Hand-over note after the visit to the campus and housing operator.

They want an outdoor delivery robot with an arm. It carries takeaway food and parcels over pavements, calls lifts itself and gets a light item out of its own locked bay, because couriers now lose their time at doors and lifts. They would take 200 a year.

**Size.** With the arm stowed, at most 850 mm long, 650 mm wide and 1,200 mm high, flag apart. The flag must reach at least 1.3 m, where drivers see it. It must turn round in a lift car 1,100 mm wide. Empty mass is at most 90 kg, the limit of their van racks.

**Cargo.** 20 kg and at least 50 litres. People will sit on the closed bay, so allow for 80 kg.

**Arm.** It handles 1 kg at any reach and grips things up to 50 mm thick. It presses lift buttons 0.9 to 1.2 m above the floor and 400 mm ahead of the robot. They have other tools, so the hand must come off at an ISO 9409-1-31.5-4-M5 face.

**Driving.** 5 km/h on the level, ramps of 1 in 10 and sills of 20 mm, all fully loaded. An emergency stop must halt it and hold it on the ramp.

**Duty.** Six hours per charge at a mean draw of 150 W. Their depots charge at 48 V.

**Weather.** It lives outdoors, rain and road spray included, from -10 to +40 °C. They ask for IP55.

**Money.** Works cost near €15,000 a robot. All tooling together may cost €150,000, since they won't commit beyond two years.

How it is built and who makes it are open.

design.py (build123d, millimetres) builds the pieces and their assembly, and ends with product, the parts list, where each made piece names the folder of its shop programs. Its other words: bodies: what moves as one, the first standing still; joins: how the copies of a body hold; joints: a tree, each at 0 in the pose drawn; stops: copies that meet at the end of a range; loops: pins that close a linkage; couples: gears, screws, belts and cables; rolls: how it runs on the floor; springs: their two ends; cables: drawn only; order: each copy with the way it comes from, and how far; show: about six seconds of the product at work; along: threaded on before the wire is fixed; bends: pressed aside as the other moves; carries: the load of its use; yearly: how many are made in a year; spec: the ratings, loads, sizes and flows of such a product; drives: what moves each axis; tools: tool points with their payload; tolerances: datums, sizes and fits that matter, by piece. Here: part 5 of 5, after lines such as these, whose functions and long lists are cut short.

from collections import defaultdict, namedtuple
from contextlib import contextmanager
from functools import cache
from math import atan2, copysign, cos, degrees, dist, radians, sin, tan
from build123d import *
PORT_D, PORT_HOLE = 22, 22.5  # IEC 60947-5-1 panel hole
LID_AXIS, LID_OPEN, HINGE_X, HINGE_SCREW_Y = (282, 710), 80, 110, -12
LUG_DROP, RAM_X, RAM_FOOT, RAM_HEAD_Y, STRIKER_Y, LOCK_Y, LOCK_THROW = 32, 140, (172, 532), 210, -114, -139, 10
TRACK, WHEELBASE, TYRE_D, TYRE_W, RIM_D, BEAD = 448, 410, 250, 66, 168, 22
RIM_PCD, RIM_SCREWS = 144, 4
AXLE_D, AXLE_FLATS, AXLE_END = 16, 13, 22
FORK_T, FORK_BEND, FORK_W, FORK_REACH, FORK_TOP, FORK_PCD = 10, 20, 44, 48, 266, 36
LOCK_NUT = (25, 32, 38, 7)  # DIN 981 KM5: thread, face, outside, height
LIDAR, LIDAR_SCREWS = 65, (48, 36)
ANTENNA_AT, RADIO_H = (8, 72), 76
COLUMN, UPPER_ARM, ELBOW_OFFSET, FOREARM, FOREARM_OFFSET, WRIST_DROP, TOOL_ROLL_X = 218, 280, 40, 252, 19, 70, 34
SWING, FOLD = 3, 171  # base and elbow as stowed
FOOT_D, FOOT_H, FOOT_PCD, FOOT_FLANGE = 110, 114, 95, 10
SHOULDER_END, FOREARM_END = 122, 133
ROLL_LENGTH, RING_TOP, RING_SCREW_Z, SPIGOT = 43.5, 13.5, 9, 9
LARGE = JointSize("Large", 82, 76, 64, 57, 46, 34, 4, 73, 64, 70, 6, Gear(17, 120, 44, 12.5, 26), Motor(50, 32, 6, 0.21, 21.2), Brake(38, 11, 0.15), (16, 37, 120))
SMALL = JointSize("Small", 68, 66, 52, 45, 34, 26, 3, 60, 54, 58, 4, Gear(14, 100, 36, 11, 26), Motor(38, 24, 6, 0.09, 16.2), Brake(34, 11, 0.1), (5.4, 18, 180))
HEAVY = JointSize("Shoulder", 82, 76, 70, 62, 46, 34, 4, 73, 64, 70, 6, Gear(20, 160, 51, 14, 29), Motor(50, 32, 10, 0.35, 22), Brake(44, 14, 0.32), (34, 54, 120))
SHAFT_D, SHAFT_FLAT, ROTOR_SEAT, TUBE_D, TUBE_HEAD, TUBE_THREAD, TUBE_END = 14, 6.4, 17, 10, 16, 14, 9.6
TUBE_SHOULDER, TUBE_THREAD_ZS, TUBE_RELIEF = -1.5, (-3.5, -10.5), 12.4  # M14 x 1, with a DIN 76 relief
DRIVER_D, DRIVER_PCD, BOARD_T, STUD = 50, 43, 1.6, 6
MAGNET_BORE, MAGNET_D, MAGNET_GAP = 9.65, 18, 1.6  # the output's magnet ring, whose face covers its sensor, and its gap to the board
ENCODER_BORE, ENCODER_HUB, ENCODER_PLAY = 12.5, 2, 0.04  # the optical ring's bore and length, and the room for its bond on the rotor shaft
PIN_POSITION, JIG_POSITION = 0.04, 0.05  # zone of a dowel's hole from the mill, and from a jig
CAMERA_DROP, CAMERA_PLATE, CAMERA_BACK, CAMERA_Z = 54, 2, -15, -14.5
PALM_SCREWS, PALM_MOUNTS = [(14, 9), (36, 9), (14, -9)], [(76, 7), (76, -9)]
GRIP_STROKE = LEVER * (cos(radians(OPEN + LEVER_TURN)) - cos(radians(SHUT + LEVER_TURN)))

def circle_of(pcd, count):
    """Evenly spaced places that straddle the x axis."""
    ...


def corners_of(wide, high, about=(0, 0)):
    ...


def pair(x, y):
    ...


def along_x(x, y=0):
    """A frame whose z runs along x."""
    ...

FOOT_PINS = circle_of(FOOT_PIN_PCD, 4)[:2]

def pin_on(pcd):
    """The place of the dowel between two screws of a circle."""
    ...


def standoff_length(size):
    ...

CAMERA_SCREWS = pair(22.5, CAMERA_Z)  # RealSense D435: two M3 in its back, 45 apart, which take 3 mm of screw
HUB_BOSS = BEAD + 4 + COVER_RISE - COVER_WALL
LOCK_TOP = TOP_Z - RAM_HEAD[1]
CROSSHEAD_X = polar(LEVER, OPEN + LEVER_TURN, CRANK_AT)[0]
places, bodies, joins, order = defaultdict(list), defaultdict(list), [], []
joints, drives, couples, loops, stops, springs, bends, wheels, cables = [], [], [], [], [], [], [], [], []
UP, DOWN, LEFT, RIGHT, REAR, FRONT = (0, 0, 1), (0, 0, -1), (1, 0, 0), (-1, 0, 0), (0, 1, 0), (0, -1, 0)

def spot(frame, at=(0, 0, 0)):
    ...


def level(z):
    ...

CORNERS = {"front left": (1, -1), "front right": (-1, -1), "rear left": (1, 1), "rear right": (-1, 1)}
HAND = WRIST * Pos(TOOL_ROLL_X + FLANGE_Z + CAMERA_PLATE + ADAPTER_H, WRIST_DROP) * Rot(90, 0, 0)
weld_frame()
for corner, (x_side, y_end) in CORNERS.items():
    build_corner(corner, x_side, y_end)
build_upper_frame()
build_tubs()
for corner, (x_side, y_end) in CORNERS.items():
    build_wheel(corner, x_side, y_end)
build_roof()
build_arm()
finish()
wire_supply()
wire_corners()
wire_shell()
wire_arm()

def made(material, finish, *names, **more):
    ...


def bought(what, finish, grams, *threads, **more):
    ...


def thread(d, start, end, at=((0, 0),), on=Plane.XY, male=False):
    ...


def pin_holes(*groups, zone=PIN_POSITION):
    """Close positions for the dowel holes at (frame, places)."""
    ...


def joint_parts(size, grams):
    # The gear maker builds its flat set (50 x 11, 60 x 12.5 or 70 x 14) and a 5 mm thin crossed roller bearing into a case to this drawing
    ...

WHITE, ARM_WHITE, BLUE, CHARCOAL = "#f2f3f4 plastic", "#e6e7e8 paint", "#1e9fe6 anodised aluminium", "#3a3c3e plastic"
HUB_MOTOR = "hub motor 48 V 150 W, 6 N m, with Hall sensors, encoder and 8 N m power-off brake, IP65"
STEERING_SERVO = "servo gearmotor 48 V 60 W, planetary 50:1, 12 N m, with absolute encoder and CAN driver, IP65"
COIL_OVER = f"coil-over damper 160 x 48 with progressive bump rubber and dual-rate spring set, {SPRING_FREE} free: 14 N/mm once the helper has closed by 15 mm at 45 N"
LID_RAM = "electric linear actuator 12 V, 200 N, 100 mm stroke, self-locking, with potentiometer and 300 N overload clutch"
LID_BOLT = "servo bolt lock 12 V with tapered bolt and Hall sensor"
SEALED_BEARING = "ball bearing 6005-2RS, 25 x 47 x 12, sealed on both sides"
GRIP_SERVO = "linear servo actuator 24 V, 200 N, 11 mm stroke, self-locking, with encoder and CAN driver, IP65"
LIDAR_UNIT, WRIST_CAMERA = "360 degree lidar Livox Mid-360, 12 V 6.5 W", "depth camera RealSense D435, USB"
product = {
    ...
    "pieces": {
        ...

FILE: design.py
        **made("aluminium 6061-T6", "aluminium", "Post", "Bearing cartridge", "Tool flange"),
        **made("aluminium 6061-T6", "aluminium", "Cable tube", "Shoulder cable tube", threads=thread(TUBE_THREAD, *TUBE_THREAD_ZS, male=True)),
        **made("aluminium 6061-T6", "aluminium", "Centre cap", threads=thread(8, -2.5, -12, male=True)),
        **made("aluminium 6061-T6", ARM_WHITE, "Large roll housing", "Small roll housing", "Small output ring", "Gripper adapter", "Pedestal portal"),
        **made("aluminium 6061-T6", BLUE, "Large output ring", "Rim ring"),
        **made("aluminium 6061-T6", "#1d1e20 anodised aluminium", "Gripper body", "Gripper cover", "Finger crank", "Finger guide", "Finger", "Mast socket"),
        **made("aluminium A356", ARM_WHITE, "Arm foot", "Shoulder drum", "Shoulder fork", "Elbow fork", "Forearm", "Wrist fork", "Wrist housing"),
        **made("aluminium A356", "black paint", "Swing arm"),
        **made("rubber EPDM", "black rubber", "Finger pad", "Pedestal seal"),
        **made("fabric", "#1e9fe6 plastic", "Pennant"),  # polyester cloth
        **made("FR4", "green plastic", "Joint driver board", "Control board", "Lamp board"),
        **joint_parts(HEAVY, (300, 110, 60, 85, 45, 100, 12)),
        **joint_parts(LARGE, (230, 100, 45, 60, 27, 55, 8)),
        **joint_parts(SMALL, (160, 50, 25, 35, 11, 40, 6)),
        **{f"{size.name} face seal": bought(f"self-adhesive PTFE-faced sponge washer {size.barrel - 1} x 0.7", "black rubber", 1, material="foam") for size in (LARGE, SMALL)},
        "Rotor bearing inner ring": {"bought": "BEARING 6802"}, "Rotor bearing outer ring": {"bought": "BEARING 6802"},
        "Steering bearing inner ring": bought(SEALED_BEARING, "steel", 28), "Steering bearing outer ring": bought(SEALED_BEARING, "steel", 50),
        "Steering seal": bought("radial lip seal with dust lip DIN 3760 AS 30 x 47 x 7", "black rubber", 11, material="rubber NBR"),
        "Wave washer": bought("bearing preload wave washer 19 x 23.8, 1.2 free", "steel", 0.5),  # drawn flat
        "Pin wave washer": bought("stainless wave washer 10.3 x 15.8 x 0.25, 2.2 free", "stainless steel", 0.3),  # drawn as the room it takes
        "Sill washer": bought("heavy washer DIN 7349, 4.3 x 12 x 1.6", "stainless steel", 1.2),
        "Motor encoder ring": bought(f"reflective optical encoder ring {ENCODER_BORE} x 27 with index, on a plain-bored aluminium hub", "aluminium", 4),
        "Output encoder ring": bought(f"two-pole magnetic encoder ring {MAGNET_BORE} x {MAGNET_D}, sintered NdFeB N45SH, epoxy-coated", "dark grey paint", 4.6),
        "Arm socket": bought("hybrid socket 16 mm with keyed right-angle plug, 4 x 10 A, CAN and USB 3, IP67", "black plastic", 25),
        "Camera socket": bought("USB 3 socket 8 mm with keyed right-angle plug, IP67", "black plastic", 5),
        "Tyre": bought("cellular rubber tyre 250 x 66", "black rubber", 850, material="rubber"),
        "Hub motor stator": bought(HUB_MOTOR, "blackened steel", 1300, thread(AXLE_D, 1 - FORK_REACH, -FORK_REACH - AXLE_END, male=True)),
        "Hub motor rotor": bought(HUB_MOTOR, "black paint", 1150, thread(8, HUB_BOSS, HUB_BOSS - 13), thread(4, BEAD, BEAD - 7.5, circle_of(RIM_PCD, RIM_SCREWS))),
        "Axle nut": {"bought": "ISO10511 M16x1.5", "finish": "stainless steel"},
        "Steering servo": bought(STEERING_SERVO, "black paint", 640), "Steering servo output": bought(STEERING_SERVO, "steel", 40),
        "Damper body": bought(COIL_OVER, "black paint", 120), "Damper rod": bought(COIL_OVER, "blackened steel", 90),
        "Suspension spring": bought(COIL_OVER, "black paint", 80), "Bump rubber": bought(COIL_OVER, "black rubber", 5, material="rubber NR"),
        "Pivot bush": bought("flanged polymer plain bearing 10 x 12 x 15", "dark grey plastic", 1, material="acetal (POM)"),
        "Steering lock nut": bought("bearing lock nut DIN 981 KM5 with locking patch", "zinc steel", 25, thread(LOCK_NUT[0], 0, LOCK_NUT[3])),
        "E-clip 8": {"bought": "DIN6799 8", "finish": "stainless steel"}, "E-clip 5": {"bought": "DIN6799 5", "finish": "stainless steel"},
        **{f"Dowel {size}": {"bought": f"ISO2338 {size}", "finish": "stainless steel"} for size in ("3x8", "3x28", "3x45", "5x12")},
        "Washer M5": {"bought": "ISO7089 M5", "finish": "stainless steel"},
        **{f"Standoff M2.5x{length:g}": bought(f"hexagon standoff M2.5 x {length:g}, male-female", "stainless steel", length / 10, thread(2.5, 0, -STUD, male=True),
                                               thread(2.5, length, length - 6)) for length in map(standoff_length, (LARGE, HEAVY))},
        "Standoff M3x8": bought("hexagon standoff M3 x 8, male-female", "stainless steel", 1.5, thread(3, 0, -5, male=True), thread(3, 8, 2)),
        "Lid stop": bought("hexagon standoff M4 x 12, male-female", "stainless steel", 4, thread(4, 0, -10, male=True)),
        "Lid actuator": bought(LID_RAM, "black plastic", 100), "Lid actuator rod": bought(LID_RAM, "aluminium", 25),
        "Gripper servo": bought(GRIP_SERVO, "black plastic", 85, *(thread(3, side * 28.95, side * 22, PALM_SCREWS, Plane.XZ) for side in (-1, 1))),
        "Gripper servo rod": bought(GRIP_SERVO, "stainless steel", 12, thread(4, CROSSHEAD_X - 12, CROSSHEAD_X - 4, on=Plane.YZ, male=True)),
        "Hinge base": bought("concealed hinge 54 mm", "stainless steel", 35),
        "Hinge leaf": bought("concealed hinge 54 mm", "stainless steel", 20, thread(3, 3, -3, pair(5.5, HINGE_SCREW_Y))),
        "Lid lock": bought(LID_BOLT, "zinc steel", 90, thread(4, LOCK_TOP, 1, pair(15, 0))), "Lock bolt": bought(LID_BOLT, "stainless steel", 12),
        "Lid gasket": bought("EPDM edge seal with soft hollow bulb, 25 N/m at 2.5 mm", "black rubber", 90, material="rubber EPDM"),  # drawn solid
        "Cap gasket": bought("EPDM sponge ring 56 x 1.5", "black rubber", 0.2, material="foam"),
        "Drum seal": bought("self-adhesive face lip seal 57 x 64 x 1.9", "black rubber", 1, material="rubber EPDM"),
        "Sealing washer": bought("stainless washer 4 x 9 with bonded EPDM face", "stainless steel", 0.4),
        "Drain tube": bought("rigid PVC drain tube 9 x 7", "black plastic", 15, material="PVC"),
        "Liner gasket": bought("self-adhesive EPDM sponge strip 8 x 4.5", "black rubber", 15, material="foam"),
        "Lid foam": bought("self-adhesive EPDM sponge strip 8 x 1.5", "black rubber", 3, material="foam"),
        **dict.fromkeys(("Control gasket", "Lamp gasket"), bought("self-adhesive EPDM sponge strip 3 x 1.5", "black rubber", 0.5, material="foam")),
        "Window seal": bought("self-adhesive EPDM glazing tape 12 x 1", "black rubber", 15, material="rubber EPDM"),
        "Hatch seal": bought("self-adhesive EPDM edge strip 10 x 2.4", "black rubber", 18, material="rubber EPDM"),
        "Lead seal": bought("split rubber cable entry grommet 92 x 10", "black rubber", 6, material="rubber EPDM"),
        "Liner grommet": bought("split rubber grommet 20 mm for two leads", "black rubber", 3, material="rubber EPDM"),
        "Lamp grommet": bought("split rubber grommet 10 mm", "black rubber", 1, material="rubber EPDM"),
        "Flange grommet": bought("split rubber sealing grommet 12 mm for two leads", "black rubber", 1, material="rubber EPDM"),
        "Adapter grommet": bought("split rubber sealing insert 16 mm for one lead", "black rubber", 1, material="rubber EPDM"),
        "Riser grommet": bought("split rubber sealing grommet 18 mm for three leads", "black rubber", 2, material="rubber EPDM"),
        "Hinge spacer": bought("aluminium spacer 4.3 x 8 x 3", "aluminium", 0.3),
        "Blanking plug": bought("rubber blanking plug 9 mm", WHITE, 0.5, material="rubber EPDM"),
        "Battery pad": bought("self-adhesive EPDM foam pad 130 x 44 x 6", "black rubber", 6, material="foam"),
        "Cable clamp": bought("stainless P-clip 8 mm with rubber liner", "stainless steel", 3),
        "Socket clamp": bought("stainless P-clip 12 mm with rubber liner", "stainless steel", 4),
        "Hub socket": bought("keyed overmoulded motor cable socket 12 mm, 3 x 20 A and 9 signals, IP67", "black plastic", 7),
        "Hub plug": bought("keyed overmoulded motor cable plug 12 mm, 3 x 20 A and 9 signals, IP67", "black plastic", 6),
        "Carrier spacer": bought("aluminium spacer 5.5 x 12 x 8", "aluminium", 2),
        "Clinch nut M4": {"bought": "CLINCH M4", "finish": "zinc steel"}, "Clinch nut M5": {"bought": "CLINCH M5", "finish": "zinc steel"},
        "Grommet": bought("rubber grommet 30 mm", "black rubber", 3, material="rubber EPDM"),
        "Roof grommet": bought("split rubber grommet 18 mm", "black rubber", 1, material="rubber EPDM"),
        "Cable bush": bought("split rubber sleeve grommet 16 x 20", "black rubber", 1, material="rubber EPDM"),
        "Battery": bought("lithium battery pack 48 V 30 Ah with protection BMS, thermistor and thermal fuse, IP67", "dark grey plastic", 9000),
        "Battery socket": bought("blind-mate battery socket 48 V 60 A, IP67 when mated", "black plastic", 70, thread(4, 0, 10, pair(30, 0))),
        "Computer": bought("embedded computer Jetson Orin NX, 12 V 25 W, with inertial unit, IP65", "dark grey paint", 750),
        "Wheel motor driver": bought("dual hub motor driver 48 V 2 x 15 A, CAN, with safe torque off input, brake outputs and two 5 A fused outlets, IP65", "black paint", 420),
        "Converter 24 V": bought("bidirectional DC-DC converter 48 V to 24 V 20 A, with enable input and two outputs on 6 A electronic fuses, IP67", "aluminium", 340),
        "Converter 12 V": bought("DC-DC converter 48 V to 12 V 10 A, fused, IP67", "aluminium", 260),
        "Contactor": bought("sealed DC contactor 48 V 60 A, 12 V coil, with mirror contact", "black plastic", 140),
        "Precharge resistor": bought("aluminium-housed fusible resistor 47 ohm 25 W, IP65", "aluminium", 25),
        "Main fuse": bought("sealed two-way fuse holder with 30 A slow and 5 A fuses, 58 V", "black plastic", 60),
        "Fuse block": bought("sealed three-way fuse block with 20 A, 20 A and 15 A fuses, 58 V", "black plastic", 80),
        "Emergency stop button": bought("emergency stop button 22 mm, two NC contacts, IP65", "#c8201c plastic", 45, thread(PORT_D, -1, -12, male=True)),
        "Key switch": bought("key switch 22 mm, IP65", "black plastic", 40, thread(PORT_D, -1, -12, male=True)),
        "Charge socket": bought("charging socket 22 mm, 58 V 10 A, with cap, IP67", "black plastic", 25, thread(PORT_D, -1, -12, male=True)),
        "Panel nut": bought("panel nut M22 x 1.5", "black plastic", 2, thread(PORT_D, 0, 5)),
        "Speaker": bought("panel exciter speaker 40 mm, 4 ohm 5 W, IP65", "black plastic", 50),
        "Fisheye camera": bought("fisheye camera 16 mm, USB, IP67", "#4a4b4d plastic", 12),
        "Depth camera": bought("stereo depth camera, USB, IP65", "#0c0c0d plastic", 190),
        "Wrist camera": bought(WRIST_CAMERA, "#d8d9db paint", 68, thread(3, CAMERA_BACK, CAMERA_BACK + 4, CAMERA_SCREWS, Plane.YZ)),
        "Wrist camera window": bought(WRIST_CAMERA, "#0c0c0d plastic", 4),
        "Lidar": bought(LIDAR_UNIT, "#3f8fd0 paint", 250, thread(3, 0, 7, corners_of(*LIDAR_SCREWS))),
        "Lidar window": bought(LIDAR_UNIT, "#0b1026 plastic", 15),
        "Radio": bought("4G and RTK satellite radio modem, USB, IP65", "black plastic", 35, thread(6, RADIO_H - 2, RADIO_H - 9, [ANTENNA_AT])),
        "Antenna": bought("stub antenna 36 mm", "black plastic", 6, thread(6, 0, -7, male=True)),
        **dict.fromkeys(("End LED tape", "Side LED tape"), bought("addressable LED tape 12 V 2 W, 8 mm, self-adhesive, coated, with sealed plugs, IP65", "white plastic", 10, flexible=True)),
        "Mast": bought("pultruded glass fibre rod 10 x 774", "black plastic", 115),
        # Machine screws, standoffs, cable tubes and centre caps carry a polyamide locking patch
        "Button screw M2.5x6": {"bought": "ISO7380 M2.5x6", "finish": "stainless steel"},
        "Button screw M3x6": {"bought": "ISO7380 M3x6", "finish": "stainless steel"},
        "Button screw M4x10": {"bought": "ISO7380 M4x10", "finish": "stainless steel"},
        "Button screw M4x12": {"bought": "ISO7380 M4x12", "finish": "stainless steel"},
        "Button screw M5x10": {"bought": "ISO7380 M5x10", "finish": "stainless steel"},
        "Button screw M5x16": {"bought": "ISO7380 M5x16", "finish": "stainless steel"},
        "Button screw M6x16": {"bought": "ISO7380 M6x16", "finish": "stainless steel"},
        "Button screw M8x16": {"bought": "ISO7380 M8x16", "finish": "stainless steel"},
        "Cap screw M3x10": {"bought": "ISO4762 M3x10"},
        "Cap screw M3x25": {"bought": "ISO4762 M3x25"},
        "Cap screw M3x30": {"bought": "ISO4762 M3x30"},
        "Cap screw M4x10": {"bought": "ISO4762 M4x10"},
        "Cap screw M4x12": {"bought": "ISO4762 M4x12"},
        "Cap screw M5x16": {"bought": "ISO4762 M5x16"},
        "Cap screw M6x16": {"bought": "ISO4762 M6x16"},
        "Countersunk screw M3x12": {"bought": "ISO10642 M3x12", "finish": "stainless steel"},
        "Countersunk screw M3x16": {"bought": "ISO10642 M3x16", "finish": "stainless steel"},
        "Countersunk screw M3x5": {"bought": "ISO10642 M3x5", "finish": "stainless steel"},
        "Countersunk screw M3x6": {"bought": "ISO10642 M3x6", "finish": "stainless steel"},
        "Countersunk screw M3x8": {"bought": "ISO10642 M3x8", "finish": "stainless steel"},
        "Countersunk screw M4x10": {"bought": "ISO10642 M4x10", "finish": "stainless steel"},
        "Countersunk screw M5x16": {"bought": "ISO10642 M5x16", "finish": "stainless steel"},
        "Tapping screw 2.9x13": {"bought": "TAPPING 2.9x13", "finish": "stainless steel"},
        "Tapping screw 4.2x16": {"bought": "TAPPING 4.2x16", "finish": "stainless steel"},
        "Tapping screw 4.2x25": {"bought": "TAPPING 4.2x25", "finish": "stainless steel"},
    },
    "tolerances": {"Pedestal plate": pin_holes((level(2), FOOT_PINS), zone=JIG_POSITION),
                   "Arm foot": pin_holes((level(2), FOOT_PINS), (level(FOOT_H - 2), pin_on(LARGE.flange_pcd))),
                   "Shoulder fork": pin_holes((along_x(SHOULDER_END - 2), pin_on(LARGE.flange_pcd))),
                   "Forearm": pin_holes((along_x(FOREARM_END - 2, FOREARM_OFFSET), pin_on(SMALL.flange_pcd))),
                   **{f"{size.name} roll housing": pin_holes((level(2 - ROLL_LENGTH), pin_on(size.flange_pcd))) for size in (LARGE, SMALL)}},
    "bodies": bodies,
    "joins": joins,
    "joints": joints,
    "drives": drives,
    "couples": couples,
    "loops": loops,
    "stops": stops,
    "springs": springs,
    "bends": bends,
    "rolls": {"along": FRONT, "wheels": wheels},
    "tools": [{"on": "Gripper body-1", "at": spot(HAND, (190, 0, 0)), "payload_kg": 1}],
    "carries": [{"on": ["Cargo liner-1"], "newtons": 200}, {"on": ["Cargo shelf-1", "Cargo shelf-2"], "newtons": 100}],
    # 48 V, 30 A, 45 A for seconds: battery, 30 A main fuse, two contactors in series, fuse block (11 mm, 2 x 6 mm2). The second contactor
    #   closes once the resistor across it has charged the drives. Behind 20 A fuses (9 mm, 2 x 2.5 mm2), each wheel driver feeds the phases,
    #   Hall sensors, encoder and brake of two hub motors (8 mm, 3 x 1.5 mm2 and signals), and two steering servos (6 mm, 2 x 0.75 mm2 and CAN).
    #   Each hub motor has a short lead, which plugs into the harness on its wheel bracket.
    # 24 V, two rails of 6 A: converter behind a 15 A fuse (7.5 mm, 2 x 1.5 mm2); it also takes back what the arm gives when it brakes.
    #   Each rail has its own 6 A electronic fuse and its own pair: 4 x 1 mm2 (7.5 mm) to the foot's socket, then ETFE cores of 0.5 mm2 on two-way 6.5 A plugs,
    #   which pass the 8 mm tubes one by one. The first rail feeds base and shoulder (5.7 A at full load and speed). The second runs past their boards unbroken,
    #   then from board to board to the gripper servo (5.2 A). No contacts lie in parallel; only the CAN pair joins all boards.
    #   Each board reads its optical and its magnetic ring and its motor's thermistor, and drives the brake, behind a 0.5 A fuse, and the motor
    #   (3 x 0.5 mm2 on a 6.5 A plug). At 0.07 N m/A the shoulder's 54 N m peak takes 6.4 A, and the large joints' 37 N m 5.9 A.
    #   The wrist camera's USB runs as a micro-coax bundle with slim plugs from the foot's socket to the one in the gripper adapter.
    # 12 V, 10 A: converter behind the main fuse holder's 5 A fuse (5 mm, 2 x 0.75 mm2), for computer and control board (5.5 mm, 2 x 1 mm2).
    #   The computer feeds and reads lidar, six cameras, radio and speaker. The control board drives lamps, LED tape, lock, lid actuator and contactors.
    # Stop button: one contact feeds the first contactor's coil, the lid's bridge and the lock; the other feeds the second coil and the enable line of
    #   wheel drivers and arm converter. Without that line their power stages and brake outputs are off, whatever rolling wheels feed back.
    #   The board reads both contacts and the contactors' mirror contacts, and won't start again with one of them stuck.
    # Key switch and charging socket (7 mm, 2 x 1.5 mm2) go to the battery's management board through its socket.
    "cables": cables,
    "order": order,
    "show": [{"move": {"roll": 400}, "seconds": 0.9},
             {"move": {"shoulder": 75, "lock": LOCK_THROW, **{f"{name} steering": 42 * side * end for name, (side, end) in CORNERS.items()}}, "seconds": 0.7},
             {"move": {"elbow": 60, "arm roll": -90, "forearm roll": -90, "wrist pitch": 188, "lid": LID_OPEN}, "seconds": 0.9},
             {"move": {"base": 90 - SWING, "elbow": 45, "tool roll": 90}, "seconds": 0.9},
             {"move": {"shoulder": 38, "elbow": 56}, "seconds": 0.4},
             {"move": {"shoulder": 2, "elbow": 93, "wrist pitch": 194}, "seconds": 0.5},
             {"move": {"gripper": GRIP_STROKE}, "seconds": 0.4},
             {"move": {"shoulder": 38, "elbow": 56}, "seconds": 0.5},
             {"move": {"shoulder": 80, "elbow": 42}, "seconds": 0.4},
             {"move": {"base": -90 - SWING, "elbow": 70, "tool roll": 0}, "seconds": 1.5},
             {"move": {"shoulder": 45, "elbow": 130, "wrist pitch": 180, "lid": 0, **{f"{name} steering": 0 for name in CORNERS}}, "seconds": 0.7},
             {"move": {"gripper": 0}, "light": True, "seconds": 0.4}],
    # IP55 is intended for the bay, the boards' covers and the sealed units, and is to be tested. The shell round them sheds rain and drains; the wrist camera is bare
    "spec": {"grams": 85000, "volts": 48, "watts": 150, "run_hours": 6, "ip": 55, "use": "vehicle, outdoor"},
}
